Industrial fire brigades at refineries, tank farms and large warehouses need to bring water and foam close to a fire that may explode or collapse. They want a radio-controlled, tracked firefighting robot that drags a charged hose behind it and aims a foam cannon. The hose delivers water or ready-mixed foam solution.

The buyer sells pumps and trailers to these brigades and wants a small, steady series. It is a middle-priced professional machine: cost matters, but after dependability.

The robot works outdoors, in smoke, spray and radiant heat, on concrete, gravel and wet ramps. Firing must neither tip it nor push it away. One button on the machine must stop both driving and water. A dead robot must be towable. Crews must be able to clean whatever the foam clogs without sending the machine away.

The maker has a general metalworking shop with assembly and painting, and the usual regional suppliers of castings, forgings, mouldings, rubber, gears, springs, electronics and surface treatment.

| Need | Target or limit |
|---|---|
| Volume | 60 a year |
| Flow | 40 L/s with 8 bar at the inlet; safe at 10 bar |
| Foam throw | 35 m |
| Aim | 80° to each side, up to 60° elevation |
| Speed | 0.9 m/s |
| Hose drag | 1 kN, up a 15° ramp |
| Running time | 2 h, half of it driving |
| Charging | brigade's 48 V chargers |
| Size, cannon ahead, any elevation | 1.8 m long, 0.95 m wide, 1.8 m high |
| Mass | 350 kg |
| Hose connection | Storz B on G 2½ |
| Electrics | IP65 |
| Own cooling without hose water | 1 minute |

The designer's answer:

## What the hose and the jet ask

Two forces size the robot. The hose drags with 1 kN. On a 15° ramp a 350 kg machine adds 350 × 9.81 × sin 15° = 0.89 kN, and rolling at 5 % adds about 0.17 kN. The tracks must pull 2.1 kN.

The cannon pushes back. At 10 bar I load the jet with 970 N and the spray with 630 N, 1.6 kN together, 808 mm above the ground. Fired sideways, this tries to tip the robot over its far track.

## Choices settled by a number

| Choice | Alternative | Why it loses |
|---|---|---|
| Elevation 30° to 70° | from 0° | 1.6 kN × 0.808 m = 1.29 kN m tips it; 300 kg on a 0.39 m half-width holds only 1.15 kN m |
| 150 mm tracks | 200 mm | width grows from 857 to 957 mm |
| Chain from gearbox to sprocket | gearbox on the sprocket shaft | a 116 mm gearbox there hangs below the rising hull floor |
| Motors along the hull | motors across, in line | two of 235 mm need 470 mm; the hull has 440 mm |
| Water enters the tilt shaft from its side | from its end | 10 bar on 75 mm gives 4.4 kN of end thrust |
| Nozzles either side of the tilt axis | both above | 970 × 0.050 + 630 × 0.058 = 85 N m, instead of 12 |

At 30° the recoil also presses down. It tips with 1.6 × cos 30° × 0.808 = 1.12 kN m, against 1.57 kN m from weight and downward thrust. The ground must give a friction of 0.37.

## Driving a skid-steered hull

Each side has a 1.5 kW, 4.8 N m motor with a spring brake, a 20:1 right-angle gearbox and a 13:19 chain stage. 3,000 rpm becomes 103 rpm at the sprocket, or 1.08 m/s. Rated torque is 125 N m after losses; on a 100 mm pitch radius two tracks pull 2.5 kN. Peak torque is 300 N m.

At that peak the 10B chain pulls 300 / 0.0482 = 6.2 kN. The sprocket shaft runs in a bearing at the hull and another in the chain cover, because a chain wheel overhung outside the track would bend it far more. With track and chain pulls taken as aligned, the 25 mm shaft carries about 220 N m, or 175 MPa in bending at its keyway. With the full 300 N m of torsion that comes to about 260 MPa, under normalised C45's yield point of 305 MPa. Fatigue isn't shown: the keyway's notch doubles the bending to about 350 MPa at peak, and C45 endures about 290, so peaks must be limited or the shaft strengthened. The pinion's bearings slide 5 mm forward to take up chain wear.

Four sprung arms a side carry twin road wheels with about 21 mm of travel. Each spring gives 33 N/mm × 11.5 mm = 380 N at rest, so eight carry about the weight of the robot. The front idler is sprung too. With its jack undone it goes back 36 mm, to release the track.

## Carrying 40 L/s through two turning joints

The pipe is DN65 and the swivels have a 60 mm bore. Water runs there at 40 L/s / 2,827 mm² = 14 m/s. A larger bore would waste less pressure, but needs larger bearings, seals and cases. I accept the loss; about 5.5 bar should remain at the nozzles.

Both axes share one cast case, a 54-tooth bronze wheel and a single-start worm. Its 4.4° lead holds position without a brake while tooth friction stays above about 0.08; if it creeps in a test under the jet, the motors need brakes.

- **Pan:** 14:1 gearhead, 50 N m rated, 24°/s. The recoil passes over the pan axis, so the drive meets friction and the slope. An estimated 23 kg, 0.4 m out, asks 23 × 9.81 × 0.4 × sin 15° = 23 N m. A four-point bearing must take the 4.4 kN water thrust; its maker must confirm the rating.
- **Tilt:** 48:1 gearhead, 135 N m rated, 7°/s. It needs 12 N m for the nozzles and an estimated 62 N m for weight.

Handwheels on both worms serve if power fails.

## Making light foam travel

Light foam alone falls short. A spray wets two mesh-covered screens in a 336 mm barrel to make it, while a 31 mm jet in its own tube carries it. The screens are 322 mm across and come out through the muzzle for cleaning.

A sleeve slides 25 mm to turn the spray from cone to stream. Its 400 N actuator pushes 78 mm off the axis, so the sleeve keeps 56 mm of guide when run out; it would jam only above a friction of 56 / (2 × 78) = 0.36, which is to be tested with dried foam.

## Dry electrics in a wet hull

Sealing the whole hull would mean sealing every shaft, cover and pipe. I let it drain, and put drivers, converter and control board in a welded, gasketed bay whose 8 mm floor spreads the drivers' heat. The monitor has its own sealed box.

The battery holds 48 V × 60 Ah = 2.9 kWh, an average of 1.4 kW over two hours. With rolling, hauling on the level takes about 1.17 kN × 1.08 m/s / 0.8 = 1.6 kW, half the time; the 24 V side takes at most 0.36 kW.

The stop button opens the contactor, drops the brakes and cuts the monitor. The main valve then shuts itself. Cables run from sealed entries, with loops where the tail comes off and where the turret pans. A 5 L tank with a dip tube and a 3 L/min pump feed two cooling heads when the hose is dry.

## Materials at sixty a year

| Pieces | Material | Process and what it asks |
|---|---|---|
| Hull, track frames | S235, S355, 3 to 10 mm | laser or saw, press brake, weld; straight bends |
| Shell and deck covers | DC01, 2 and 3 mm | laser, press brake, weld; flat facets |
| Cases, gooseneck, outlet body | A356 | sand cast, machined; draft and cores |
| Arms, forks, chain covers | 6061 | milled; no casting patterns |
| Shafts, pins, pinions | C45 | turned, milled |
| Stem, trunnion, worms | 304 | turned, milled |
| Worm wheels | phosphor bronze | turned, teeth cut with a plunged hob |
| Nozzles, sleeve, diffuser | 6061, black anodised | turned |
| Barrel, spider, screens | 304 | laser, roll, weld |
| Twenty wheels | PA6-GF30 | injection moulded; 1,200 a year justify a mould |
| Electrics bay | 5052 | laser, bend, weld |

Motors, gearboxes, chains, tracks, bearings, seals, valves, battery and electronics are bought, apart from our two circuit boards.

## Building it and getting back in

The hull is welded and painted first. Shafts, gearboxes and chains follow, then arms, idlers and tracks. Pipes and valve go in next; the inlet's collar is tightened last, where the pipe happens to lie. Motors, battery and bay follow, then the shell, the monitor and the barrel.

The deck covers slide off under the monitor. The battery lifts out by two handles once the front cover and its straps are off and the cannon is turned aside. A stern hatch reaches the spray strainer. The track jack is reached only with the side plate off.

## Check against the brief

| Target | Verdict |
|---|---|
| 60 a year | not shown: only the wheels and rubber rim need moulds, and three castings patterns, but the shop's hours per robot must be worked out |
| 40 L/s at 8 bar | to be tested; estimated 24 L/s jet, 16 L/s spray |
| Safe at 10 bar | to be tested by pressure test |
| Throw 35 m | to be tested; estimate 40 m |
| Aim | met: limit switches end powered travel at 88° each side and 68° up, 2° before the hard stops |
| Speed | met: 1.08 m/s |
| 1 kN up 15° | drive met, 2.5 kN; grip to be tested, as a 300 kg robot needs friction of 0.62; if a wet ramp gives less, tread or weight must change |
| 2 h | to be tested |
| 48 V charging | met for LiFePO4 chargers of up to 10 A; others to be checked |
| Size | met: 1.57 × 0.86 × 1.62 m |
| Mass | estimate 300 kg, to be weighed |
| Storz B, G 2½ | met |
| IP65 | to be tested on bay, box and outside units |
| Radiant heat | not shown: the buyer must name the heat, and tracks, wheels and cables be tested in it |
| Cooling 1 minute | to be tested: the float valve's inlet sits 66 mm up the 88 mm tank, so it may fill only to there, with 3.75 of the 5 L; the dip tube draws from 5 mm above the floor, so 3.75 × 61 / 66 = 3.47 L run out, which last 69 s at the pump's 3 L/min; a full tank must be timed, also on a ramp, where the water runs to one end |
| No tipping or sliding | tipping met on level ground at 10 bar; on a ramp it must be worked out from the centre of mass; sliding to be tested: firing up a 15° ramp needs friction of (1.39 + 0.76) / (2.84 + 0.80) = 0.59, and if wet ground gives less, thrust must come down |
| Stop button | met, but the valve takes 90° / 12°/s = 7.5 s to shut; the buyer must say whether that is soon enough |
| Towing | met: two eyes, and a knob that lifts the brakes |
| Cleaning | met for screens and strainer, which come out; the drain valve under the feed pipe sits below the bay, and needs a hatch or a new place |
| Cost | not costed |

Trade-offs and open points:

- The cannon cannot fire below 30°, or 32° under power, so a low fire close by is out of reach. The buyer hasn't yet said whether that will do; if not, thrust must fall or weight rise.
- The spray passes six 11.5 mm holes, 623 mm² in all, before its ring. If flow falls short, it will be there, and they must become slots.
- The belly clears the ground by 105 mm, but the hull sides reach down to 54 mm at the sprockets.
- The sprocket shaft's outer bearing sees about 7.2 kN at peak torque, close to its static rating of about 7.8 kN. Shocks come on top, so a stronger bearing or a lower peak must be settled before release.

design.py (build123d, millimetres) builds the pieces and their assembly, and ends with product, the parts list, where each made piece names the folder of its shop programs. Its other words: bodies: what moves as one, the first standing still; joins: how the copies of a body hold; joints: a tree, each at 0 in the pose drawn; stops: copies that meet at the end of a range; couples: gears, screws, belts and cables; rolls: how it runs on the floor; springs: their two ends; cables: drawn only; order: each copy with the way it comes from, and how far; show: about six seconds of the product at work; along: threaded on before the wire is fixed; yearly: how many are made in a year; spec: the ratings, loads, sizes and flows of such a product; drives: what moves each axis; tools: tool points with their payload; tolerances: datums, sizes and fits that matter, by piece. Part 1 of 6:

FILE: design.py
"""Tracked firefighting robot with a 40 L/s foam cannon. The nose points to -y; the robot's left is +x."""

import functools
from contextlib import contextmanager
from math import acos, asin, atan2, cos, degrees, hypot, pi, radians, sin, sqrt, tan

from build123d import *


PITCH = {3: 0.5, 4: 0.7, 5: 0.8, 6: 1, 8: 1.25, 10: 1.5, 12: 1.75, 16: 2}  # ISO 261 coarse
CLEAR = {3: 3.4, 4: 4.5, 5: 5.5, 6: 6.6, 8: 9, 10: 11, 12: 13.5}  # ISO 273 medium
CLINCH_HOLE = {4: 5.4, 5: 6.4, 6: 8.7}
BEARING = {7002: (15, 20.4, 32, 9), 6003: (17, 22.8, 35, 10), 6004: (20, 27, 42, 12), 6205: (25, 33.6, 52, 15), 6815: (75, 84, 95, 10)}  # ISO 15: bore, inner ring, outside, width
SEAT = {size: outside - 0.02 for size, (_, _, outside, _) in BEARING.items()}  # ISO 286 N7
TIGHT, SLIP = 0.01, 0.02  # ISO 286 k5 where a bearing turns with its shaft, g6 where a hub slides on
KEY_W, KEY_H, KEY_SEAT, KEY_HUB = 8, 7, 4, 3.3  # DIN 6885 A, tight (P9) in the shaft; the hollow swivel shafts take this small size too
CORD, GROOVE_W, GROOVE_DEPTH = 3.5, 4.7, 2.8  # ISO 3601 O-rings
SEAM = 0.05  # root gap of the welds in thin sheet
STRONG_BEND = 1.5  # inside radius of a square bend in S355 or thick plate, in thicknesses
FINE = 1  # ISO 261 fine pitch of the sensors' M8 and M10 threads


def polar(radius, angle, centre=(0, 0)):
    return centre[0] + radius * cos(radians(angle)), centre[1] + radius * sin(radians(angle))


def ring(pcd, count, start=0):
    return [polar(pcd / 2, start + 360 * k / count) for k in range(count)]


def corners(a, b, centre=(0, 0)):
    return [(centre[0] + i * a / 2, centre[1] + j * b / 2) for i, j in ((1, 1), (-1, 1), (-1, -1), (1, -1))]


# Tracks and running gear; places are (y, z)
TRACK_X, TRACK_W, BELT, TREAD, TRACK_PITCH = 315, 150, 14, 8, 45
CORD_LINE = 6  # the steel cords, above the running face
LUG_W, LUG_H, EDGE_LUG_W, EDGE_LUG_H = 40, 18, 12, 10
WHEEL_D, WHEEL_W, WHEEL_HUB, WHEEL_WALL, WHEEL_SPOKES, WHEEL_BORE, WHEEL_BOSS = 125, 32, 25, 4, 8, 20.03, 26
WHEEL_CLEAR, DRUM_W, DRUM_GAP = 3, 34, 44  # a wheel's rim from its arm; the drums either side of the lugs
AXLE_Z = BELT + TREAD + WHEEL_D / 2
WHEEL_Y = [-334 + 170 * k for k in range(4)]
IDLER, ROLLER, ROLLER_D = (-445.5, 208), (120, 332), 72  # where a new track of 59 pitches holds the sprung idler
ARM_W, ARM_REACH, ARM_RISE, ARM_SWING = 43, 95, 80, 12
ARM_HUB_R, ARM_EYE_R, SPRING_SEAT, SEAT_D, SEAT_DEPTH = 30, 21, 30, 39, 4
PIVOTS = [(y + ARM_REACH, AXLE_Z + ARM_RISE) for y in WHEEL_Y]
PIN_D, PIN_HEAD_D, PIN_PILOT, PIN_THREAD, BUSH_D, BUSH_L, BUSH_RIM = 20, 28, 12, 24, 26, 20, 2
HORN_H, HORN_W, REBOUND_STOP, BOSS_D = 57, 14, (60, 10, 20), 34  # each arm's horn meets a bar under the frame as its wheel drops
FRAME_T, FRAME_Z, FRAME_X, FRAME_Y = 5, 228, 380, (-346, 256)
FRAME_FLANGE = [(FRAME_Y[0], 182), (-318, 162), (-285, 138), (293, 138), (293, 166), (282, 185), (FRAME_Y[1], 201)]
SPRING_D, SPRING_WIRE, SPRING_COILS, SPRING_FREE, GUIDE_RIM = 38, 5.5, 8, 121, 4
SPRING_L = FRAME_Z - GUIDE_RIM - AXLE_Z - SPRING_SEAT
GUIDE_TIP_R = 4  # slim, so that the coils pass it as the seat swings forward
FORK_NECK, FORK_SHOULDER, FORK_END, FORK_H, FORK_SCREWS, JACK_Y = -386, -280, -100, 35, (-268, -168), 72  # the fork's back stays 12 under the lugs
TAKE_UP, RECOIL, RETRACT = 12, 8, 36  # the idler follows slack forward, yields aft to a stop, and goes right back with the jack undone
FORK_ROLLER, FORK_PLAY = (10, 14, 20), 0.3  # two bronze rollers on each screw carry the fork
CHEEK_T, CHEEK_GAP, CHEEK_Y, RIB_Y = 8, ARM_W + 1, (-310, -140), (-308, -213)  # the fork slides between two cheeks, which stand on two ribs
IDLER_SPRING_D, IDLER_SPRING_WIRE, IDLER_SPRING_COILS, IDLER_SPRING_FREE, IDLER_SPRING_L = 30, 5, 13, 130, 102  # 870 N, which keeps 520 N in the track
PLUNGER_D, PLUNGER_FLANGE, PLUNGER_PILOT, PLUNGER_SOCKET, JACK_L = 18, (28, 6), (10, 40), (10.5, 10), 100
PLATE_T = 6
PLATE = [(-388, 248, 3), (2, 322, 5), (19, 297, 20), (58, 278, 30), (139, 303, 5), (254, 268, 3), (226, 215, 60), (238, 160, 50), (289, 131, 2), (129, 126, 10), (65, 118, 8), (49, 94, 8),
         (8, 94, 8), (-35, 118, 15), (-170, 118, 25), (-231, 77, 8), (-281, 77, 4), (-292, 122, 50), (-330, 158, 50), (-373, 172, 3), (-372, 214, 60)]
PLATE_SCREWS = {6: [polar(22, 90 + 120 * k, PIVOTS[0]) for k in range(3)], 8: [(197, 206), (197, 168)], 5: [(77, 188), (77, 153)]}
PLATE_NUT_HOLE = {5: 5, 6: CLINCH_HOLE[6], 8: 11.2}  # tapped, clinch nut, weld nut
PLATE_HOLES = [((-179, 235), 20), ((-104, 205), 14), ((30, 166), 42), (PIVOTS[0], 14)]
FRONT_VENTS, VENT_SPINE = [((-303 + 20 * k, 216 + 2 * k), 14 + 5 * k) for k in range(5)], 6
PLATE_VENTS = [((2 + 22 * k, 245), 32) for k in range(3)] + FRONT_VENTS

# Track drive: gearbox, 10B-1 chain (ISO 606) and sprocket
SPROCKET_TEETH, CHAIN_PITCH, CHAIN_LINKS, PINION_TEETH, CHAIN_WHEEL_TEETH, GEARBOX_RATIO = 14, 15.875, 46, 13, 19, 20
DRUM_R = round(SPROCKET_TEETH * TRACK_PITCH / 2 / pi - CORD_LINE, 1)
TOOTH_TIP, TOOTH_ROOT = DRUM_R - 1.3, DRUM_R - 23
SPROCKET_HOLES, SPROCKET_HOLE_D, DRUM_HOLES, DRUM_HOLE_D = ring(90, 6, 30), 32, ring(112, 6, 30), 46
DRUM_PINS, DRUM_PIN_D, DRUM_PIN_L = ring(52, 3, 60), 10, 80  # tie the drums to the sprocket, so that all three bear on the key
DRUM_PIN_DEPTH = (DRUM_PIN_L - DRUM_GAP) / 2 + 1  # blind holes, which keep the pins in
SPROCKET = (572, BELT + TREAD + DRUM_R)
CHAIN_CENTRES, CHAIN_SLOPE = 237.5, 22  # the track's edge lugs pass 10 over the cover
CHAIN_ROLLER, CHAIN_TOOTH, CHAIN_PLATE, CHAIN_INSIDE, CHAIN_OUTSIDE = 10.16, 9.1, 14.7, 9.65, 17
CHAIN_TAKE_UP = 5  # the pinion slides forward with its bearings and gearbox, for 1.4 % of wear
PINION = polar(CHAIN_CENTRES, 180 - CHAIN_SLOPE, SPROCKET)
SHAFT_D, COLLAR_D, SHAFT_START, END_THREAD = 25, 32, 160, 21
PINION_HUB_D, PINION_HUB_X, PINION_TIP_D, CHAIN_HUB_D = 45, 348, 73, 70  # the pinion's hub is as long as its key; the wheel's holds a taper bush 1210
DRUM_X = TRACK_X - DRUM_GAP / 2 - DRUM_W, TRACK_X + DRUM_GAP / 2 + DRUM_W
HOUSING_D, HOUSING_FLANGE, HOUSING_H, HOUSING_PILOT, HOUSING_BORE, HOUSING_SCREWS = 116, 10, 25, 50, 40, ring(96, 4, 45)
STERN_TURN = 23  # the sprocket's housing is turned, so that its nuts clear the tub
COVER_R, COVER_T, COVER_WALL, COVER_POCKET, COVER_EYE = 61, 42, 3.5, 24, 40
GUARD_X, GUARD_T, GUARD_LOBE, GUARD_NOTCH = 373, 6, ((-8, -10), 69), 29  # the guard stands out ahead of the cover and under it, and is flush with its top
HUB_SEAL_D, V_RING_W, GUARD_NIPPLE = 85, 7, (54, -20)  # guard and cover are a sealed case, filled with fluid grease
CARRIER_W, CARRIER_NOSE, CARRIER_R, CARRIER_PLAY, DRAW_SINK = 62, 44, 12, 0.1, (14, 8)  # the pinion's outer bearing slides in the cover
HOUSING_BOSS, HOUSING_JACK_X, HOUSING_JACK_HEAD, HOUSING_JACK_THREAD = 68, 19, 4, 20  # a bolt in the cover block pushes its inner one
END_FLOAT = 0.5  # behind the chain cover's bearings
BLOCK_AT, BLOCK_L, BLOCK_W, BLOCK_THREAD = 102, 60, 50, 20
COVER_SCREWS = corners(40, 30, (BLOCK_AT, 0))
BLOCK_DOWELS, DOWEL_D, DOWEL_L, COVER_DOWEL_L = [(BLOCK_AT + s * 20, 0) for s in (1, -1)], 6, 16, 20  # keep the cover's bearings in line with the hull's
GUARD_DOWEL_HOLE = DOWEL_D + 0.1  # the guard is centred by its seal
CHAIN_X, JOURNAL_X = GUARD_X + GUARD_T + COVER_POCKET / 2, GUARD_X + GUARD_T + COVER_POCKET
SHAFT_END = JOURNAL_X + BEARING[6205][3] - 0.5  # short of the bearing's face, which the end screw clamps
SPROCKET_KEY, PINION_KEYS = (337, 125), ((190, 50), (375, 50))  # middle and length
MOTOR_INSET, MOTOR_FACE, MOTOR_SIDE, MOTOR_SCREWS = 70, 140, 110, corners(92, 92)

# Hull
HULL_X, SIDE_T, TUB_T, FLOOR_Z, STERN_Y = 225, 5, 3, 108, 652
INSIDE_X = HULL_X - SIDE_T
TUB = [(-558, 360), (-441, FLOOR_Z), (420, FLOOR_Z), (STERN_Y, 208), (STERN_Y, 372)]
DECK_Z, BEAM_Y, BEAM_W, BEAM_H, BRIDGE_W, BRIDGE_H, BRIDGE_T = 378, (-460, 214, 607), 50, 25, 160, 58, 8
BEAM_HOLE, BEAM_WAY = 7, (-1, -1, 1)  # the tray's screws lie to one side of a beam's middle, the shell's to the other
TOW_EYE, TOW_EYE_D, TOW_EYE_R = (725, 290), 30, 30  # far enough behind the fender's end for a shackle
RELEASE_AT, RELEASE_STEM, RELEASE_SWITCH = (140, 300), 30, (44, 30, 24)  # the brakes' release knob is on the stern
HATCH_AT, HATCH, HATCH_RIM = (-148, 290), (108, 112), 14  # in the stern, behind the spray's strainer
SHELL_SCREW_X, TRAY_SCREW_X, SIDE_GLAND, NOSE_GLAND_X, NOSE_GLAND_DOWN = 146, 115, (-120, 425), (-150, 0, 150), 24

# Shell: the inside faces of its panels
SKIN, SKIRT_X, SHOULDER_X, COAMING_X, APEX_Y, APEX_Z, FRONT_SLOPE, REAR_SLOPE = 2, 403, 373, 160, 80, 460, 10, 14
SHOULDER_RISE, WING_RISE, SKIRT_APEX, SKIRT_REAR = 42, 70, 389, (678, 232)
NOSE_PLAN, NOSE_BOTTOM, HOOD_TOP_Y = [(150, -612), (385, -580), (SKIRT_X, -545)], 290, -500
FENDER_END_Y, FENDER_END_LEAN, FENDER_END_Z = 680, 16, 182
TAIL = [(612, 526), (693, 521), (703, 402), (660, 383)]
TAIL_GAP, LEDGE_W, LEDGE_T, LEDGE_ENDS, TAIL_SCREW_SPAN = 0.5, 20, 3, (20, 50), 64  # the tail is screwed to a ledge in each coaming
LID_X, STEP_Y, LID_END_Y, REAR_LID_Z, REAR_LID_FALL = COAMING_X, 12, 620, 587, 1
FRONT_LID_SKIRT, FRONT_LID_INSET, FRONT_LID_RISE, REAR_LID_SKIRT, REAR_LID_INSET, REAR_LID_RISE = 27, 36, 31, 44, 26, 23
LAMP_L, LAMP_H, LAMP_T, LAMP_SCREWS, CORNER_LAMP_X, MARKER_Y = 102, 42, 9, [(-38, 0), (38, 0)], 300, 10
BAR_L, BAR_H, BAR_AT, BAR_FOOT_X, BAR_FOOT_UP = 276, 56, (-604, 416), 88, 30
RANGER_Z, RANGER_D = 316, 22
VENT_Y = [170 + 22 * k for k in range(5)]
HARNESS_AT = -190, 150  # the monitor's socket, on the right fender

# Waterway: DN65 pipe, 76.1 x 3, with 6-bolt flanges
PAN_Y, PIPE_D, PIPE_WALL, ELBOW_R, BORE = 70, 76.1, 3, 95, 60
FLANGE_D, FLANGE_T, SOCKET, FLANGE_PCD, FLANGE_SEAL, VALVE_TURN = 118, 14, 6, 102, 73, 30  # the screws' heads clear a weld of 6
FLANGE_SCREWS, VALVE_SCREWS = ring(FLANGE_PCD, 6), ring(FLANGE_PCD, 6, VALVE_TURN)
RISER_T, RISER_SEAT, PEDESTAL_SPIGOT, PEDESTAL_SEAL = 20, 11, 18, 11.5  # the pedestal's spigot passes the bridge, and seals in the riser
PIPE_Z = DECK_Z - BRIDGE_T - RISER_T + SOCKET - ELBOW_R
VALVE_Y, VALVE_L, TAP_Y, NIPPLE_Y, STEM_Z = 420, 100, 580, 630, 716
PIPE_WAY, INLET_COLLAR, COLLAR_SCREWS, COLLAR_HOLE, COLLAR_WASHER = 82, (150, 96, 6), corners(120, 60), 11, (6.4, 17, 3)  # the inlet slides in a collar that is set to it
TAP_THREAD, TAP_PITCH, TAP_DRILL, TAP_SOCKET_L = 13.16, 1.337, 11.8, 25  # ISO 7 Rp 1/4, for the spray valve and the drains
FEED_DRAIN_Y, FEED_DRAIN_TURN = 382, 30  # under the pipe, between two of the valve's screws

# Both swivels: case, worm and wheel. z = 0 is the wheel's middle
MODULE, WHEEL_TEETH, WORM_PD, GEAR_W, GEAR_HUB_D = 2, 54, 26, 20, 83
LEAD = pi * MODULE
LEAD_ANGLE = round(degrees(atan2(MODULE, WORM_PD)), 1)
WORM_X, WORM_THREAD, WORM_TIP, WORM_SHANK, WORM_STUB, STUB_D, TANG = 67.2, 22, 1.4, 20, 98, 12, 5
CASE_R, CASE_LOW, CASE_TOP, CASE_ROOM, CASE_ROOF, CASE_LIP, CASE_SEAT, SPIGOT, DRAFT = 70, -28, 34, 116, 14, 88, 22, 2, 1.5
BOSS_W, BOSS_L, BOSS_SCREWS, CAP_T = 52, 60, corners(41, 41), 8
CASE_SCREWS, LID_SCREWS = ring(128, 6, 30), [polar(64, a) for a in (60, 120, 240, 300)]
SWITCH_Z, MAGNET_R, NIPPLE_ANGLE = -16, 47, 105
SWITCH_L, SWITCH_REACH = 18, 8  # the switch looks at the magnets from just outside the wheel, and trips 8 degrees before one stands in front of it
LID_THREAD, CASE_THREAD, BOSS_SCREW_THREAD, CROSS_PIN = 15, 13, 10, 4
STEM_D, CLIP_BACK, CLIP_LUG, CLIP_ROOM_D, CLIP_GRIP = 82, 7, 8.4, 91, 0.15  # the shoulder of both shafts; DIN 471, 75 x 2.5, which springs on to its groove's floor
JOURNAL, CLIP_D, CLIP_T, GEAR_KEY = 75, 72, 2.5, (3, 20)  # ISO 286 h6: the bearings slide on, and a DIN 471 circlip holds them

# Monitor. On the turret x points along the barrel, y to its left
PAN, TILT, PAN_RANGE, TILT_RANGE, STROKE = 30, 35, 90, (30, 70), 25  # a portable monitor's range: from 30 degrees up, the recoil presses the robot on to its tracks
TILT_MIDDLE, TILT_SWING = sum(TILT_RANGE) / 2, (TILT_RANGE[1] - TILT_RANGE[0]) / 2
PAN_STOP, STOP_PINS, STOP_PIN_D, STOP_PIN_L, STOP_PIN_OUT, STOP_PLAY, LIMIT_EARLY = (12, 11, 10), ring(52, 2), 10, 20, 9, 0.25, 2  # the limit switches trip 2 degrees before the hard stops
PAN_Z, SHELF_Z, SHELF_T, LOW_BEARING, STEM_TOP, STEM_SEAL = 788, 723, 5, -48, 56, 44
TILT_U, TILT_Z, WORM_SLANT, HANDWHEEL_AT, HANDWHEEL_D = 132, 808, 44, 385, 110
HUB_FACE, TRUNNION_FLANGE, BANJO_NEAR, BANJO_FAR, PORT_V, PORT_D, PORT_Z = 40, 14, 56, 147, 104, 58, 50  # far side; the port is as wide as the gooseneck's bore
TILT_GEAR_V, TRUNNION_SEALS, PORT_RELIEF = BANJO_FAR + CASE_TOP, (68.5, 139.5), 78
TRUNNION_D, TRUNNION_SCREWS, HUB_THREAD = 112, ring(97, 6, 10), 12  # the screws straddle the jet's passage
DOWEL_AT = polar(48.5, 160)  # carries the tilt torque into the outlet body
MAGNETS = {axis: [polar(MAGNET_R, middle + s * (swing - LIMIT_EARLY + SWITCH_REACH)) for s in (1, -1)] for axis, middle, swing in (("pan", 180, PAN_RANGE), ("tilt", 180 - WORM_SLANT, TILT_SWING))}
BANJO_SCREWS = [polar(64, WORM_SLANT + a) for a in (-30, 150, 210, 270)]
NECK_D, NECK_BORE, ARCH_Z, NECK_CONE, FOOT_T, FOOT_SIZE, FOOT_SCREWS = 70, 58, 866, 66, 14, (100, 78), corners(78, 56)
NECK_SPAN, NECK_TURN = hypot(TILT_U, PORT_V), degrees(atan2(PORT_V, TILT_U))
STEADY_LUG, GAUGE_LUG, LUG_R = (30, 1028), (-22, 1000), 17
SHELF_U, SHELF_V, SHELF_TAB, JUNCTION, JUNCTION_D = (-312, 176), (-72, 96), 84, (135, 702), 118
BOX_U, BOX_V, BOX_H, BOX_T, BOX_SKIRT, BOX_EAVES = (-316, -166), (-36, 90), 126, 1.5, 26, (3, 22)

# Barrel. On it x points to the muzzle from the tilt axis, z upward
SPRAY_H, JET_H, HUB_R, SPRAY_FACE, JET_FACE, JET_SPIGOT = 58, -50, 57, 125, 125, 28
SPRAY_BOSS, SPRAY_BORE, JET_BORE, JET_D = 66, 38, 48, 31  # 8 bar at the inlet leave 5.5 at the nozzles, where the jet takes 24 L/s and the spray 16
JET_THRUST, SPRAY_THRUST = 970, 630  # newtons, with 10 bar at the inlet; about the tilt axis they nearly cancel
HUB_DRAIN_R, HUB_DRAIN_D, HUB_DRAIN_THREAD = 66, 26, 13  # lowest in the middle of the tilt
SPRAY_SCREWS, JET_SCREWS, TUBE_SCREW_ANGLES = ring(56, 4, 45), ring(72, 4), (45, 135, 225, 315)
NOZZLE_FLANGE, NOZZLE_D, NOZZLE_L, SLEEVE_D, SLEEVE_AT, SLEEVE_L, SLEEVE_SCREWS = 8, 44, 108, 62, 152, 87, ring(53, 3, 90)  # pushed from one side, the sleeve has a long guide, which ends inside the barrel
ACTUATOR, ACTUATOR_SCREWS, LINK_T = (72, 27), corners(24, 24), 4
BARREL_AT, BARREL_L, BARREL_D, BARREL_T, MUZZLE_BAND, REAR_BAND, BEAD_D = 190, 582, 336, 1.2, 110, 24, 6
RIM_D, RIM_L, SPIDER_T, SPIDER_RIM, SPOKE_W = 360, 28, 4, 16, 18
TUBE_D, TUBE_WALL, TUBE_L, AIR_HOLES = 100, 2, 520, (125, 160)
BREAKERS, BREAKER_D = (220, 232), 5  # crossed rods burst the jet, so that it fills the tube and draws air
SCREENS, SCREEN_D, SCREEN_T, SCREEN_HOLE, SCREEN_PITCH, MESH_T = (372, 410), 322, 2, 16, 20, 1  # they come out through the muzzle's rim
STREAM_HOLE, SCREEN_NOTCH = 90, 70  # the stream passes through their middle, the jet tube through a notch
SCREEN_SCREWS, SCREEN_RING_BORE, SPACER_L = ring(304, 8, 22.5), 288, SCREENS[1] - SCREENS[0] - SCREEN_T - MESH_T
HOOP_D, HOOP_BEND, HOOP_DEPTH, HOOP_LEAN, HOOP_PAST = 16, 146, 160, 45, 9
HOOP_R = BARREL_D / 2 + BARREL_T + HOOP_D / 2
HOOP_EYE = BARREL_AT + REAR_BAND / 2
HOOP_MIDDLE = polar(HOOP_DEPTH, 180 - HOOP_LEAN, (HOOP_EYE, 0))

# Inside the hull
BATTERY, BATTERY_Y, MAT_T, RAIL_X, RAIL_T, RAIL_L, STRAP_Y = (210, 380, 250), -235, 3, 122, 10, 330, 100  # the battery lifts out between the coamings
RAIL_W, TANK_RAIL_L, BATTERY_POST, BATTERY_HANDLE, STANDOFF_D = 30, 40, (40, 165), (70, 134, 57), 4.2
BATTERY_Z, STOP_L, STOP_H = FLOOR_Z + MAT_T - 0.4, 120, 20  # its straps draw it 0.4 into the mat
STRAP_W, STRAP_H, STRAP_TOE = 40, BATTERY_Z + BATTERY[2] - FLOOR_Z - RAIL_T, 14
DRAINS, DRAIN_D = corners(360, 820, (0, -10)), 8
TANK, TANK_Y, TANK_GROOVE = (160, 390, 88), 170, 5
TRAY_T, TRAY_W, TRAY_Y = 8, 256, (195, 626)  # the tray is the floor of the sealed bay, and the drivers' heat sink
BAY, BAY_Y, BAY_T, BAY_RIM, BAY_RIM_T, BAY_LID_T = (238, 368, 125), 412, 2, 14, 5, 3
GASKET_T, GASKET_SQUEEZE = 3, 1  # closed-cell EPDM foam
ENTRY, ENTRY_CUT, ENTRY_SCREWS, ENTRY_PITCH, ENTRY_X, ENTRY_UP = (98, 58, 17), (65, 36), corners(83, 32), 21, 60, 84  # the cut-out of a 10-pole industrial connector
DRIVER, CONVERTER, CONTACTOR, FUSE, RECEIVER, PUMP = (104, 140, 48), (76, 110, 36), (54, 70, 76), (30, 90, 34), (60, 84, 26), (70, 150, 72)
TRAY_UNITS = {"Motor driver": [(-57, 312), (57, 312)], "Converter": [(-79, 451)], "Contactor": [(90, 433)], "Fuse": [(0, 441)], "Radio receiver": [(87, 540)]}
TERMINAL, TERMINAL_AT = (44, 70, 24), (-98, PAN_Y)
CONTROL_PLUGS = {name: (ENTRY_PITCH * (k - 2.5), y) for y, names in ((-32, ("supply", "monitor", "lamps", "ranger", "drivers", "contactor")), (32, ("pump", "spray valve", "stop", "release", "main valve", "receiver"))) for k, name in enumerate(names)}
MONITOR_PLUGS = {"supply": (42, -22), "pan switch": (42, 0), "pan motor": (42, 22), "tilt motor": (-42, -22), "pressure": (-42, 0), "junction": (-42, 22), "pilot lamp": (0, 34)}
PUMP_AT, CONTROL_AT, CONTROL_BOARD, MONITOR_BOARD, BOARD_T, STANDOFF, LONG_STANDOFF = (-92, 480), (-28.5, 551), (150, 84), (110, 84), 1.6, 12, 25


def outline(points, plane=Plane.XY):
    """A closed sketch. A third value rounds that corner."""
    with BuildSketch(plane) as sketch:
        flat = [p[:2] for p in points]
        Polygon(*(flat if sum(a[0] * b[1] - b[0] * a[1] for a, b in zip(flat, flat[1:] + flat[:1])) > 0 else flat[::-1]), align=None)
        for x, y, radius in (p for p in points if len(p) > 2):
            fillet(sketch.vertices().sort_by_distance((x, y, 0))[0], radius)
    return sketch.sketch


def profile(points, plane=Plane.XZ):
    """Half the section of a round piece, as (diameter, z). A third value chamfers that corner."""
    path, rim = [Vector(p[0] / 2, p[1]) for p in points], []
    for k, (point, here) in enumerate(zip(points, path)):
        ends = [here + (other - here).normalized() * point[2] for other in (path[k - 1], path[(k + 1) % len(path)])] if len(point) > 2 else [here]
        rim += [(end.X, end.Y) for end in ends]
    return outline(rim, plane)


def discs(points, d, plane=Plane.XY):
    with BuildSketch(plane) as sketch:
        with Locations(*points):
            Circle(d / 2)
    return sketch.sketch


def slots(points, d, length, angle, plane=Plane.XY):
    """Holes, each drawn out by a length at an angle."""
    with BuildSketch(plane) as sketch:
        with Locations(*(polar(length / 2, angle, p) for p in points)):
            SlotCenterToCenter(length, d, rotation=angle)
    return sketch.sketch


def pad(w, h, radius, plane=Plane.XY, points=((0, 0),)):
    with BuildSketch(plane) as sketch:
        with Locations(*points):
            RectangleRounded(w, h, radius) if radius else Rectangle(w, h)
    return sketch.sketch


def level(z):
    return Plane.XY.offset(z)


def under(z):
    """A face that looks down, with x as it is and y reversed."""
    return Plane((0, 0, z), (1, 0, 0), (0, 0, -1))


def drill(plane, points, d, depth):
    extrude(discs(points, d, plane), -depth, mode=Mode.SUBTRACT)


def tap(plane, points, size, depth):
    """Blind threads, drilled three pitches deeper."""
    drill(plane, points, size - PITCH[size], depth + 3 * PITCH[size])
    drill(plane, points, size, depth)


def keyseat(d, middle, length):
    with BuildSketch(Plane((d / 2, 0, middle), (0, 0, 1), (1, 0, 0))) as seat:
        SlotOverall(length, KEY_W)
    extrude(seat.sketch, KEY_SEAT, both=True, mode=Mode.SUBTRACT)


def keyway(d, plane=Plane.XY):
    extrude(pad(d / 2 + KEY_HUB, KEY_W, 0, plane, [(d / 4 + KEY_HUB / 2, 0)]), 200, both=True, mode=Mode.SUBTRACT)


def facet(points, inside):
    """The plane of a panel, facing away from the point inside."""
    a, b, c = (Vector(p) for p in points[:3])
    normal = (b - a).cross(c - a).normalized()
    return Plane(a, (b - a).normalized(), normal if normal.dot(a - Vector(inside)) > 0 else -normal)


def fold(panels, thickness, inside, radius=None):
    """Folded sheet. Panels are its faces toward the point inside, as corners; two that share an edge are bent there."""
    panels = [[Vector(p) for p in panel] for panel in panels]
    planes = [facet(panel, inside) for panel in panels]
    faces = [Face(Wire.make_polygon(panel)) for panel in panels]
    bends = []
    for j, panel in enumerate(panels):
        for i in range(j):
            if len(shared := [p for p in panel if any((p - q).length < 1e-6 for q in panels[i])]) == 2:
                along = (shared[1] - shared[0]).normalized()
                angle = planes[i].z_dir.get_angle(planes[j].z_dir)
                ways = [(w := planes[k].z_dir.cross(along)) * (1 if faces[k].is_inside((shared[0] + shared[1]) / 2 + w / 10) else -1) for k in (i, j)]
                setback = (radius or thickness) * tan(radians(angle / 2))
                for k, way in zip((i, j), ways):
                    a, b = shared[0] - along * 4, shared[1] + along * 4
                    faces[k] = (faces[k] - Face(Wire.make_polygon([a - way, b - way, b + way * setback, a + way * setback]))).face()
                bends.append((i, j, shared[0], along, angle, ways, setback))
    pieces = [Solid.extrude(face, plane.z_dir * thickness) for face, plane in zip(faces, planes)]
    for i, j, start, along, angle, ways, setback in bends:
        spans = [sorted((Vector(v) - start).dot(along) for v in faces[k].vertices() if abs((Vector(v) - start).dot(way) - setback) < 1e-4) for k, way in zip((i, j), ways)]
        a, b = (start + ways[0] * setback + along * s for s in (max(s[0] for s in spans), min(s[-1] for s in spans)))
        up = planes[i].z_dir
        pieces.append(Solid.revolve(Face(Wire.make_polygon([a, b, b + up * thickness, a + up * thickness])), angle, Axis(a - up * (radius or thickness), up.cross(planes[j].z_dir))))
    add(pieces[0].fuse(*pieces[1:], tol=1e-4) if len(pieces) > 1 else pieces[0])


def strips(section, half):
    """The panels of a section (y, z) that runs from -half to half along x."""
    return [[(-half, *a), (half, *a), (half, *b), (-half, *b)] for a, b in zip(section, section[1:])]


def across(points):
    """A panel's corners on the left, followed by their mirror images."""
    return [*points, *other_side(points)[::-1]]


def other_side(points):
    return [(-x, y, z) for x, y, z in points]


def loop(wheels, offset=0):
    """The line of a belt round wheels ((x, y), radius), listed anticlockwise."""
    turns = [atan2(b[1] - a[1], b[0] - a[0]) - acos((r - s) / hypot(b[0] - a[0], b[1] - a[1])) for (a, r), (b, s) in zip(wheels, wheels[1:] + wheels[:1])]
    edges = []
    for k, (centre, radius) in enumerate(wheels):
        start, wrap = degrees(turns[k - 1]), degrees(turns[k] - turns[k - 1]) % 360
        arc = [polar(radius + offset, start + wrap * f, centre) for f in (0, 0.5, 1)]
        after, size = wheels[(k + 1) % len(wheels)]
        edges += [Edge.make_three_point_arc(*arc), Edge.make_line(arc[2], polar(size + offset, degrees(turns[k]), after))]
    return Wire(edges)


def stations(line, count, shift=0.0):
    """Evenly spaced places along a loop: x along it, y inward."""
    spots = [(line.position_at((k + shift) / count), line.tangent_at((k + shift) / count)) for k in range(count)]
    return [Location((p.X, p.Y), degrees(atan2(t.Y, t.X))) for p, t in spots]


def chain_pins(shift=0.0):
    """A chain's pins: a pitch apart on its runs, and a tooth apart on its wheels."""
    runs = loop(CHAIN_WHEELS).order_edges()
    links = [run.length / (2 * run.radius * asin(CHAIN_PITCH / 2 / run.radius) if run.geom_type == GeomType.CIRCLE else CHAIN_PITCH) for run in runs]
    pins, start = [], 0
    for run, count in zip(runs, links):
        pins += [Pos(run @ (along / count)) for k in range(CHAIN_LINKS) if 0 <= (along := (k + shift) * sum(links) / CHAIN_LINKS - start) < count]
        start += count
    return pins


def facing(centre, spots, radius):
    """The angle of the middle one of those places that lie on a wheel."""
    on = [s.position for s in spots if abs(hypot(s.position.X - centre[0], s.position.Y - centre[1]) - radius) < 0.01]
    mean = sum(on, Vector()) / len(on)
    middle = min(on, key=lambda p: (p - mean).length)
    return degrees(atan2(middle.Y - centre[1], middle.X - centre[0]))


def frame(origin, z, x=None):
    return Plane(origin=origin, x_dir=x, z_dir=z).location


def crease(y):
    """Height of the fender's side crease."""
    return APEX_Z - abs(y - APEX_Y) * tan(radians(FRONT_SLOPE if y < APEX_Y else REAR_SLOPE))


def fender_point(x, rise, y):
    return x, y, crease(y) + rise


def end_point(x, rise):
    """Where a line of the rear fender meets its leaning end."""
    lean, fall = tan(radians(FENDER_END_LEAN)), tan(radians(REAR_SLOPE))
    return fender_point(x, rise, FENDER_END_Y - rise * lean / (1 - lean * fall))


def end_at(x, z):
    return x, FENDER_END_Y + (crease(FENDER_END_Y) - z) * tan(radians(FENDER_END_LEAN)), z


def front_lid(y):
    """Height of the front cover's crease."""
    return APEX_Z + WING_RISE + FRONT_LID_SKIRT + 3 - (APEX_Y - y) * tan(radians(FRONT_SLOPE))


def rear_lid(y):
    return REAR_LID_Z - (y - STEP_Y) * tan(radians(REAR_LID_FALL))


def on_panel(points, origin, x, lift=SKIN):
    """A plane on the outside of a shell panel."""
    plane = facet(points, CORE)
    origin = Vector(origin) - plane.z_dir * plane.z_dir.dot(Vector(origin) - plane.origin)
    return Plane(origin + plane.z_dir * lift, (Vector(x) - plane.z_dir * plane.z_dir.dot(Vector(x))).normalized(), plane.z_dir)


# Corners of the shell, and the faces that carry something
CORE = (0, 100, 395)
NOSE_TOP = crease(NOSE_PLAN[2][1])
NOSE = [(x, y, NOSE_TOP) for x, y in NOSE_PLAN]
HOOD_TOP = fender_point(COAMING_X, WING_RISE, HOOD_TOP_Y)
HOOD_CORNER = tuple(facet([NOSE[0], NOSE[1], HOOD_TOP], CORE).intersect(Axis(fender_point(SHOULDER_X, SHOULDER_RISE, 0), (0, 1, tan(radians(FRONT_SLOPE))))))
HOOD = across([NOSE[0], HOOD_TOP])
BAND_LINE = other_side(NOSE)[::-1] + NOSE
BAND = [[(*a[:2], NOSE_BOTTOM), (*b[:2], NOSE_BOTTOM), b, a] for a, b in zip(BAND_LINE, BAND_LINE[1:])]
SHOULDER = [NOSE[2], fender_point(SKIRT_X, 0, APEX_Y - SEAM), fender_point(SHOULDER_X, SHOULDER_RISE, APEX_Y - SEAM), HOOD_CORNER]
TAIL_PANELS = strips(TAIL, COAMING_X - SKIN - TAIL_GAP)
LID_FRONT_Y = HOOD_TOP_Y + 3
LID_NOSE = [(LID_X, LID_FRONT_Y, front_lid(LID_FRONT_Y)), (LID_X - FRONT_LID_INSET, LID_FRONT_Y + FRONT_LID_INSET, front_lid(LID_FRONT_Y + FRONT_LID_INSET) + FRONT_LID_RISE)]
REAR_LID_TOP = across([(LID_X - REAR_LID_INSET, y, rear_lid(y) + REAR_LID_RISE) for y in (STEP_Y + SKIN + 0.5, LID_END_Y)])
LID_SCREW_AT = [(y, front_lid(y) - 14) for y in (-385, -229)] + [(y, rear_lid(y) - 24) for y in (150, 520)]
CORNER_LAMPS = [on_panel(BAND[2 + s], (s * CORNER_LAMP_X, NOSE_PLAN[1][1], (NOSE_BOTTOM + NOSE_TOP) / 2), (1, 0, 0)) for s in (1, -1)]
MARKERS = [on_panel(SHOULDER if s > 0 else other_side(SHOULDER), (s * (SKIRT_X + SHOULDER_X) / 2, MARKER_Y, crease(MARKER_Y) + SHOULDER_RISE / 2), (0, 1, tan(radians(FRONT_SLOPE)))) for s in (1, -1)]
RANGER = on_panel(BAND[2], (0, 0, RANGER_Z), (1, 0, 0))
BAR_SEAT = on_panel(HOOD, Vector(0, *NOSE[0][1:]) + Vector(0, HOOD_TOP[1] - NOSE[0][1], HOOD_TOP[2] - NOSE_TOP).normalized() * BAR_FOOT_UP, (1, 0, 0))
BAR_FEET, BAR_LEAD = [(-BAR_FOOT_X, 0), (BAR_FOOT_X, 0)], (0, 28)
FRONT_SPRAY = on_panel(across(LID_NOSE), (0, (LID_NOSE[0][1] + LID_NOSE[1][1]) / 2, (LID_NOSE[0][2] + LID_NOSE[1][2]) / 2), (1, 0, 0))
TAIL_TOP, TAIL_BACK = on_panel(TAIL_PANELS[0], (0, 656, 524), (1, 0, 0)), on_panel(TAIL_PANELS[1], (0, 698, 462), (1, 0, 0))
TAIL_FITTINGS = {"Stop button": (TAIL_TOP, 0, 22.5), "Antenna": (TAIL_TOP, -110, 12.5), "Spray head": (TAIL_TOP, -55, 12.5),
                 "Power button": (TAIL_BACK, 50, 22.5), "Charge gauge": (TAIL_BACK, -25, 52.5), "Charging socket": (TAIL_BACK, 105, 24.5)}
LEDGE_X = COAMING_X - SKIN - LEDGE_W / 2
LEDGE_NUTS = [(0, s * TAIL_SCREW_SPAN / 2) for s in (1, -1)]
TAIL_SCREWS = corners(2 * LEDGE_X, TAIL_SCREW_SPAN)
HARNESS_SEAT = on_panel([fender_point(-COAMING_X, WING_RISE, APEX_Y), fender_point(-COAMING_X, WING_RISE, STERN_Y), fender_point(-SHOULDER_X, SHOULDER_RISE, APEX_Y)],
                        fender_point(HARNESS_AT[0], WING_RISE, HARNESS_AT[1]), (1, 0, 0))
STERN = Plane((0, STERN_Y + TUB_T, PIPE_Z), (-1, 0, 0), (0, 1, 0))
RELEASE_SEAT, HATCH_SEAT = (STERN.shift_origin((x, STERN_Y + TUB_T, z)) for x, z in (RELEASE_AT, HATCH_AT))
HATCH_SCREWS = corners(HATCH[0] + 8, HATCH[1] + 8)
NOSE_PLATE = on_panel(strips(TUB, INSIDE_X)[0], Vector(0, *TUB[0]) + (Vector(0, *TUB[1]) - Vector(0, *TUB[0])).normalized() * NOSE_GLAND_DOWN, (1, 0, 0), TUB_T)

# The lines of track and chain, and where their wheels' teeth stand
TRACK_WHEELS = [((WHEEL_Y[0], AXLE_Z), WHEEL_D / 2), (SPROCKET, DRUM_R), (ROLLER, ROLLER_D / 2), (IDLER, WHEEL_D / 2)]
TRACK_LINE = loop(TRACK_WHEELS, CORD_LINE)
TRACK_LUGS = round(TRACK_LINE.length / TRACK_PITCH)
SPROCKET_ANGLE = facing(SPROCKET, stations(TRACK_LINE, TRACK_LUGS), DRUM_R + CORD_LINE)
CHAIN_WHEELS = [(centre, CHAIN_PITCH / 2 / sin(pi / teeth)) for centre, teeth in ((PINION, PINION_TEETH), (SPROCKET, CHAIN_WHEEL_TEETH))]
CHAIN_SHIFT = (SPROCKET_ANGLE - facing(SPROCKET, chain_pins(), CHAIN_WHEELS[1][1])) * CHAIN_WHEEL_TEETH / 360 % 1
CHAIN_PINS = chain_pins(CHAIN_SHIFT)
PINION_ANGLE = facing(PINION, CHAIN_PINS, CHAIN_WHEELS[0][1])
STERN_BOLTS = [polar(hypot(a, b), degrees(atan2(b, a)) + STERN_TURN, SPROCKET) for a, b in HOUSING_SCREWS]
BLOCK_SCREWS, SIDE_DOWELS = ([polar(v, 90 - CHAIN_SLOPE, polar(u, -CHAIN_SLOPE, PINION)) for u, v in points] for points in (COVER_SCREWS, BLOCK_DOWELS))


# Hull

def make_tub():
    with BuildPart() as tub:
        fold(strips(TUB, INSIDE_X), TUB_T, CORE)
        drill(STERN, [(0, 0)], PIPE_WAY, TUB_T)
        drill(STERN, COLLAR_SCREWS, CLINCH_HOLE[6], TUB_T)
        drill(RELEASE_SEAT, [(0, 0)], 16.5, TUB_T)
        extrude(pad(*HATCH, 24, HATCH_SEAT), -TUB_T, mode=Mode.SUBTRACT)
        drill(HATCH_SEAT, HATCH_SCREWS, CLINCH_HOLE[6], TUB_T)
        drill(NOSE_PLATE, [(x, 0) for x in NOSE_GLAND_X], 16.5, TUB_T)
        drill(level(FLOOR_Z), DRAINS, DRAIN_D, TUB_T)
    return tub.part


def make_stern_hatch():
    with BuildPart() as hatch:
        extrude(pad(*(size + 2 * HATCH_RIM for size in HATCH), 10), SKIN)
        drill(level(SKIN), HATCH_SCREWS, CLEAR[6], SKIN)
    return hatch.part


def make_hull_side():
    top = SHOULDER_RISE + 16
    with BuildPart() as side:
        extrude(outline([(TUB[0][0] - 8, TUB[0][1] - 2, 4), (TUB[1][0] - 5, FLOOR_Z - 8, 8), (480, FLOOR_Z - 8, 20), (SPROCKET[0] - 40, 54, 30), (SPROCKET[0] + 45, 54, 30), (STERN_Y + 7, 130, 30),
                         (STERN_Y + 7, TOW_EYE[1] - 60, 10), (TOW_EYE[0] + TOW_EYE_R, TOW_EYE[1] - 20, 25), (TOW_EYE[0] + TOW_EYE_R, TOW_EYE[1] + 20, 25), (STERN_Y + 7, TOW_EYE[1] + 60, 10),
                         (STERN_Y + 7, crease(STERN_Y + 7) + top, 4), (APEX_Y, APEX_Z + top, 10), (HOOD_TOP_Y, crease(HOOD_TOP_Y) + top, 10)]), SIDE_T)
        face = level(SIDE_T)
        drill(face, [SPROCKET], HOUSING_PILOT + 0.3, SIDE_T)
        drill(face, STERN_BOLTS + BLOCK_SCREWS, CLEAR[8], SIDE_T)
        for points, d in (([PINION], HOUSING_PILOT + 0.3), ([(PINION[0] + a, PINION[1] + b) for a, b in HOUSING_SCREWS], CLEAR[8])):
            extrude(slots(points, d, CHAIN_TAKE_UP, 180 - CHAIN_SLOPE), SIDE_T, mode=Mode.SUBTRACT)
        drill(face, [ROLLER], 16.5, SIDE_T)
        drill(face, [SIDE_GLAND], 16.5, SIDE_T)
        drill(face, SIDE_DOWELS, DOWEL_D, SIDE_T)
        drill(face, PIVOTS, BOSS_D + 0.3, SIDE_T)
        drill(face, [TOW_EYE], TOW_EYE_D, SIDE_T)
    return side.part


def channel(width, height, thickness, radius=None):
    """A cross member, its top at z = 0."""
    half = width / 2 - thickness
    fold(strips([(-half, -height), (-half, -thickness), (half, -thickness), (half, -height)], INSIDE_X), thickness, (0, 0, -height), radius)


def make_bridge():
    with BuildPart() as bridge:
        channel(BRIDGE_W, BRIDGE_H, BRIDGE_T, STRONG_BEND * BRIDGE_T)
        drill(Plane.XY, [(0, 0)], JOURNAL + 3, BRIDGE_T)
        drill(Plane.XY, FLANGE_SCREWS, CLEAR[8], BRIDGE_T)
        drill(Plane.XY, ears(TERMINAL, (TERMINAL_AT[0], 0)), 5, BRIDGE_T)
    return bridge.part


def make_beam():
    with BuildPart() as beam:
        channel(BEAM_W, BEAM_H, TUB_T)
        drill(Plane.XY, [(s * x, y) for s in (1, -1) for x, y in ((SHELL_SCREW_X, -BEAM_HOLE), (TRAY_SCREW_X, BEAM_HOLE))], CLINCH_HOLE[6], TUB_T)
    return beam.part


def make_floor_rail():
    with BuildPart() as rail:
        extrude(pad(RAIL_W, RAIL_L, 0), RAIL_T)
        drill(level(RAIL_T), [(0, -STRAP_Y), (0, STRAP_Y)], 8, RAIL_T)
    return rail.part


def make_battery_stop():
    with BuildPart() as stop:
        extrude(pad(STOP_L, RAIL_T, 0), STOP_H)
    return stop.part


def make_tank_rail():
    with BuildPart() as rail:
        extrude(pad(RAIL_W, TANK_RAIL_L, 0), RAIL_T)
        drill(level(RAIL_T), [(0, 0)], 8, RAIL_T)
    return rail.part


def make_track_frame(side=1):
    web = [(x, y, FRAME_Z) for x, y in ((HULL_X, FRAME_Y[0]), (FRAME_X, FRAME_Y[0]), (FRAME_X, FRAME_Y[1]), (HULL_X, FRAME_Y[1]))]
    with BuildPart() as carrier:
        fold([web, [web[2], web[1], *((FRAME_X, *p) for p in FRAME_FLANGE)]], FRAME_T, (TRACK_X, 0, AXLE_Z), STRONG_BEND * FRAME_T)
        outside = Plane.YZ.offset(FRAME_X + FRAME_T)
        drill(outside, PIVOTS, PIN_HEAD_D + 0.6, FRAME_T)
        for size, points in PLATE_SCREWS.items():
            drill(outside, points, PLATE_NUT_HOLE[size], FRAME_T)
        if side < 0:
            mirror(about=Plane.YZ, mode=Mode.REPLACE)
    return carrier.part


def make_frame_rib():
    """Ties the fork's cheeks to the hull, against the idler's knocks."""
    width, depth = FRAME_X - HULL_X, FRAME_Z - FRAME_FLANGE[0][1] - 2
    with BuildPart() as rib:
        extrude(outline([(0, 0), (width - 8, 0), (width, -8), (width, -depth), (24, -depth, 10), (0, -depth - 24)]), FRAME_T)
    return rib.part


CHEEK_X, FORK_Z = (TRACK_X - CHEEK_GAP / 2 - CHEEK_T, TRACK_X + CHEEK_GAP / 2), FRAME_Z + FRAME_T + FORK_H / 2
CHEEK_L = CHEEK_Y[1] - CHEEK_Y[0]
CHEEK_HOLES, CHEEK_HOLE_D = [(y - sum(CHEEK_Y) / 2, 0) for y in FORK_SCREWS], FORK_ROLLER[0] + 0.2


def make_fork_cheek():
    with BuildPart() as cheek:
        extrude(pad(CHEEK_L, FORK_H, 0), CHEEK_T)
        drill(level(CHEEK_T), CHEEK_HOLES, CHEEK_HOLE_D, CHEEK_T)
    return cheek.part


def make_rebound_stop():
    with BuildPart() as stop:
        extrude(pad(*REBOUND_STOP[:2], 0), REBOUND_STOP[2])
    return stop.part


BOSS_H = TRACK_X - ARM_W / 2 - BUSH_RIM - 0.2 - HULL_X
PIN_NECK, BOSS_THREAD = ARM_W + 2 * BUSH_RIM + 0.4 + PIN_PILOT, PIN_THREAD + 4


def make_pivot_boss():
    """Passes through the hull's side, whose outer face is z = 0."""
    with BuildPart() as boss:
        revolve(profile([(0, -SIDE_T), (BOSS_D, -SIDE_T), (BOSS_D, BOSS_H, 1), (PIN_D, BOSS_H, 0.5), (PIN_D, BOSS_H - PIN_PILOT), (0, BOSS_H - PIN_PILOT)]), Axis.Z)
        tap(level(BOSS_H - PIN_PILOT), [(0, 0)], 16, BOSS_THREAD)
    return boss.part


def bump_stop():
    """Length of the guide whose tip meets the arm's spring seat at the end of the swing."""
    y, z = polar(hypot(ARM_REACH, ARM_RISE - SPRING_SEAT), 180 + degrees(atan2(ARM_RISE - SPRING_SEAT, ARM_REACH)) - ARM_SWING, PIVOTS[0])
    return round(FRAME_Z - z - (y - WHEEL_Y[0] + GUIDE_TIP_R) * tan(radians(ARM_SWING)) - 0.05, 1)


def make_spring_guide():
    with BuildPart() as guide:
        revolve(profile([(0, 0), (40, 0), (40, GUIDE_RIM, 0.5), (26, GUIDE_RIM), (26, 12), (18, 18), (2 * GUIDE_TIP_R, bump_stop()), (0, bump_stop())]), Axis.Z)
    return guide.part


def make_jack_lug():
    with BuildPart() as lug:
        extrude(outline([(-18, 0), (18, 0), (14, FORK_H, 5), (-14, FORK_H, 5)]), RAIL_T)
        drill(level(RAIL_T), [(0, FORK_H / 2)], 10, RAIL_T)
    return lug.part


# Running gear

def make_wheel():
    """z = 0 bears on the bearing's inner ring."""
    low, mid, lean = WHEEL_CLEAR, WHEEL_CLEAR + WHEEL_W / 2, 0.4
    high, web, rim, wall = low + WHEEL_W, (mid - WHEEL_WALL / 2, mid + WHEEL_WALL / 2), WHEEL_D - 2 * WHEEL_WALL, WHEEL_WALL
    with BuildPart() as wheel:
        revolve(profile([(WHEEL_BORE, 0), (WHEEL_BOSS, 0), (WHEEL_BOSS + 1.5, web[0]), (rim - lean, web[0]), (rim + lean, low), (WHEEL_D - lean, low, 0.8), (WHEEL_D, mid), (WHEEL_D - lean, high, 0.8),
                         (rim + lean, high), (rim - lean, web[1]), (WHEEL_BOSS + 1.5, web[1]), (WHEEL_BOSS + 1, WHEEL_HUB), (WHEEL_BORE, WHEEL_HUB)]), Axis.Z)
        for angle in range(0, 360, 360 // WHEEL_SPOKES):
            rib = outline([(-1.5, mid), (-1.2, low + 3), (1.2, low + 3), (1.5, mid), (1.3, WHEEL_HUB - 1), (-1.3, WHEEL_HUB - 1)], Plane((*polar(12, angle), 0), (*polar(1, angle + 90), 0), (*polar(1, angle), 0)))
            extrude(rib, rim / 2 - 11)
        for way in (1, -1):
            extrude(discs(ring(82, WHEEL_SPOKES, 180 / WHEEL_SPOKES), 20, level(mid)), way * wall, taper=-1, mode=Mode.SUBTRACT)
    return wheel.part


AXLE_MIDDLE, AXLE_END, SEAT_SHOULDER = ARM_W / 2 - BEARING[6004][3], ARM_W / 2 + WHEEL_HUB, 36
AXLE_SEAT, AXLE_TIP = AXLE_END - 0.2, AXLE_END + 17

RELIEF_W, AXLE_RELIEF, PIN_RELIEF = 3.15, 9.4, 13  # thread reliefs: the diameters of DIN 76, one grooving tool wide


def make_axle():
    """The nuts seat on its shoulders, so that they nip the plastic hubs and can't crush them."""
    journal = BEARING[6004][0] + TIGHT
    half = [(25, AXLE_MIDDLE, 0.3), (journal, AXLE_MIDDLE), (journal, AXLE_SEAT, 0.5), (AXLE_RELIEF, AXLE_SEAT), (AXLE_RELIEF, AXLE_SEAT + RELIEF_W), (12, AXLE_SEAT + RELIEF_W), (12, AXLE_TIP, 1.2), (0, AXLE_TIP)]
    with BuildPart() as axle:
        revolve(profile([(d, -z, *c) for d, z, *c in half[::-1]] + half), Axis.Z)
    return axle.part


def wheel_seats():
    """Two 6004 seats about the origin, with a shoulder between them."""
    half = [(SEAT_SHOULDER, AXLE_MIDDLE), (SEAT[6004], AXLE_MIDDLE), (SEAT[6004], ARM_W / 2 - 0.5), (SEAT[6004] + 1, ARM_W / 2), (0, ARM_W / 2)]
    revolve(profile([(d, -z) for d, z in half[::-1]] + half), Axis.Z, mode=Mode.SUBTRACT)


def arm_outline():
    top = SPRING_SEAT + SEAT_DEPTH
    with BuildSketch() as sketch:
        add(Face(loop([((0, 0), ARM_HUB_R), ((ARM_REACH, ARM_RISE), ARM_EYE_R)])))
        add(outline([(-ARM_HUB_R, 0), (ARM_HUB_R, 0), (ARM_HUB_R, top), (-ARM_HUB_R + 5, top, 4), (-ARM_HUB_R, top - 12)]))
        add(outline([(-60, top), (34, top, 8), (56, 100), (-60, 100)]), mode=Mode.SUBTRACT)
        front, tip = ARM_REACH - ARM_EYE_R, ARM_RISE + HORN_H
        add(outline([(front, ARM_RISE - 20), polar(ARM_EYE_R, 20, (ARM_REACH, ARM_RISE)), (front + HORN_W, tip, 4), (front, tip, 2)]))
        fillet(sketch.vertices().filter_by(lambda v: abs(v.X - front) < 1e-6 and v.Y < tip - 5).sort_by(Axis.Y)[-1], 10)
    return sketch.sketch


def make_swing_arm():
    with BuildPart() as arm:
        extrude(arm_outline(), ARM_W / 2, both=True)
        wheel_seats()
        drill(level(ARM_W / 2), [(ARM_REACH, ARM_RISE)], BUSH_D, ARM_W)
        drill(Plane.ZX.offset(SPRING_SEAT + SEAT_DEPTH), [(0, 0)], SEAT_D, SEAT_DEPTH)
    return arm.part


FORK_SOLE = FRAME_Z + FRAME_T + 1 - IDLER[1]
FORK_TAIL = Plane((FORK_END - IDLER[0], FORK_Z - IDLER[1], 0), (0, 1, 0), (1, 0, 0))
FORK_HOLE = PLUNGER_PILOT[0] + 0.2, PLUNGER_PILOT[1] + 5


def fork_outline():
    neck, shoulder, end = (y - IDLER[0] for y in (FORK_NECK, FORK_SHOULDER, FORK_END))
    with BuildSketch() as sketch:
        Circle(ARM_HUB_R)
        add(outline([polar(ARM_HUB_R, -60), (neck, FORK_SOLE, 12), (end, FORK_SOLE, 1), (end, FORK_SOLE + FORK_H, 1), (shoulder, FORK_SOLE + FORK_H, 40), polar(ARM_HUB_R, 105)]))
        fillet(vertices().sort_by_distance((*polar(ARM_HUB_R, -20), 0))[0], 12)
    return sketch.sketch


def fork_slots():
    """Their aft ends stop the fork, if the track comes off."""
    starts = [(y - IDLER[0] + TAKE_UP - FORK_PLAY / 2, FORK_Z - IDLER[1]) for y in FORK_SCREWS]
    return slots(starts, FORK_ROLLER[1] + FORK_PLAY, TAKE_UP + RETRACT, 180)


def make_idler_fork():
    with BuildPart() as fork:
        extrude(fork_outline(), ARM_W / 2, both=True)
        wheel_seats()
        extrude(fork_slots(), ARM_W / 2, both=True, mode=Mode.SUBTRACT)
        drill(FORK_TAIL, [(0, 0)], *FORK_HOLE)
    return fork.part


def make_idler_plunger():
    """Seats and guides the idler's spring, from z = 0; its shoulder stops the recoil, and the jack bolt pushes in its back."""
    (flange, thick), (pilot, reach), shoulder = PLUNGER_FLANGE, PLUNGER_PILOT, IDLER_SPRING_L - RECOIL
    with BuildPart() as plunger:
        revolve(profile([(0, -thick), (flange, -thick), (flange, 0, 0.5), (PLUNGER_D, 0), (PLUNGER_D, shoulder, 1), (pilot, shoulder), (pilot, shoulder + reach, 1), (0, shoulder + reach)]), Axis.Z)
        drill(under(-thick), [(0, 0)], *PLUNGER_SOCKET)
    return plunger.part


PIN_HEAD = FRAME_X + FRAME_T - 0.5 - HULL_X - BOSS_H + PIN_PILOT - PIN_NECK
PIN_SOCKET, PIN_SOCKET_DEPTH = 10, 10


def make_pivot_pin():
    """z = 0 is the shoulder that seats in the boss."""
    with BuildPart() as pin:
        revolve(profile([(0, -PIN_THREAD), (16, -PIN_THREAD, 1.3), (16, -RELIEF_W), (PIN_RELIEF, -RELIEF_W), (PIN_RELIEF, 0), (PIN_D - 0.04, 0, 0.5), (PIN_D - 0.04, PIN_NECK), (PIN_HEAD_D, PIN_NECK, 0.5), (PIN_HEAD_D, PIN_NECK + PIN_HEAD, 0.5), (0, PIN_NECK + PIN_HEAD)]), Axis.Z)
        drill(level(PIN_NECK + PIN_HEAD), [(0, 0)], PIN_SOCKET, PIN_SOCKET_DEPTH + 4)
        with BuildSketch(level(PIN_NECK + PIN_HEAD)):
            RegularPolygon(PIN_SOCKET / 2, 6, major_radius=False)
        extrude(amount=-PIN_SOCKET_DEPTH, mode=Mode.SUBTRACT)
    return pin.part


def coil(d, wire, length):
    extrude(discs([(0, 0)], d), length)
    drill(level(length), [(0, 0)], d - 2 * wire, length)


def make_spring():
    with BuildPart() as spring:
        coil(SPRING_D, SPRING_WIRE, SPRING_L)
    return spring.part


def make_idler_spring():
    with BuildPart() as spring:
        coil(IDLER_SPRING_D, IDLER_SPRING_WIRE, IDLER_SPRING_L)
    return spring.part


ROLLER_L, ROLLER_WAIST, ROLLER_BORE, ROLLER_THREAD = DRUM_X[1] - DRUM_X[0], 32, 20, 21


def make_top_roller():
    seat, width = SEAT[6003], BEARING[6003][3]
    half = [(ROLLER_WAIST, DRUM_GAP / 2), (ROLLER_D, DRUM_GAP / 2), (ROLLER_D, ROLLER_L / 2, 1.5), (seat, ROLLER_L / 2, 0.5), (seat, ROLLER_L / 2 - width), (29, ROLLER_L / 2 - width), (29, ROLLER_L / 2 - width - 1), (ROLLER_BORE, ROLLER_L / 2 - width - 1)]
    with BuildPart() as roller:
        revolve(profile([(d, -z, *c) for d, z, *c in half[::-1]] + half), Axis.Z)
    return roller.part


def make_roller_axle():
    collar = DRUM_X[0] - HULL_X
    with BuildPart() as axle:
        revolve(profile([(0, -27), (16, -27, 1.3), (16, 0), (30, 0, 0.5), (30, 8), (22, collar), (17 - SLIP, collar), (17 - SLIP, collar + ROLLER_L, 0.5), (0, collar + ROLLER_L)]), Axis.Z)
        tap(level(collar + ROLLER_L), [(0, 0)], 10, ROLLER_THREAD)
    return axle.part


def make_side_plate():
    with BuildPart() as plate:
        extrude(outline(PLATE), PLATE_T)
        with BuildSketch():
            for size, points in PLATE_SCREWS.items():
                with Locations(*points):
                    Circle(CLEAR[size] / 2)
            for centre, d in PLATE_HOLES:
                with Locations(centre):
                    Circle(d / 2)
            for centre, length in PLATE_VENTS:
                with Locations(centre):
                    SlotOverall(length, 8, rotation=90)
            SlotArc(Edge.make_line(FRONT_VENTS[0][0], FRONT_VENTS[-1][0]), VENT_SPINE)
        extrude(amount=PLATE_T, mode=Mode.SUBTRACT)
    return plate.part


def make_track():
    """Corded rubber, with staggered tread bars, drive lugs in the middle and a ribbed edge."""
    def teeth(height, foot, tip):
        with BuildSketch() as sketch:
            with Locations(*stations(TRACK_LINE, TRACK_LUGS)):
                Polygon((-foot, CORD_LINE - 3), (foot, CORD_LINE - 3), (tip, CORD_LINE + height), (-tip, CORD_LINE + height), align=None)
        return sketch.sketch

    with BuildPart() as track:
        extrude(Face(loop(TRACK_WHEELS, BELT + TREAD), [loop(TRACK_WHEELS)]), TRACK_W / 2, both=True)
        for way, shift in ((1, 0.25), (-1, 0.75)):
            with BuildSketch(level(way * 4)):
                with Locations(*stations(TRACK_LINE, TRACK_LUGS, shift)):
                    Polygon((-6, CORD_LINE - BELT - TREAD - 1), (6, CORD_LINE - BELT - TREAD - 1), (3.5, CORD_LINE - BELT), (-3.5, CORD_LINE - BELT), align=None)
            extrude(amount=way * TRACK_W / 2, mode=Mode.SUBTRACT)
        extrude(teeth(LUG_H, 11, 5), LUG_W / 2, both=True)
        for z in (-TRACK_W / 2, TRACK_W / 2 - EDGE_LUG_W):
            extrude(Pos(0, 0, z) * teeth(EDGE_LUG_H, 14, 9), EDGE_LUG_W)
    return track.part


# Track drive

def sprocket_outline():
    with BuildSketch() as sketch:
        Circle(TOOTH_TIP)
        with PolarLocations(0, SPROCKET_TEETH):
            add(outline([(TOOTH_ROOT, -7.5, 6.5), (DRUM_R + 2, -15), (DRUM_R + 2, 15), (TOOTH_ROOT, 7.5, 6.5)]), mode=Mode.SUBTRACT)
    return sketch.sketch
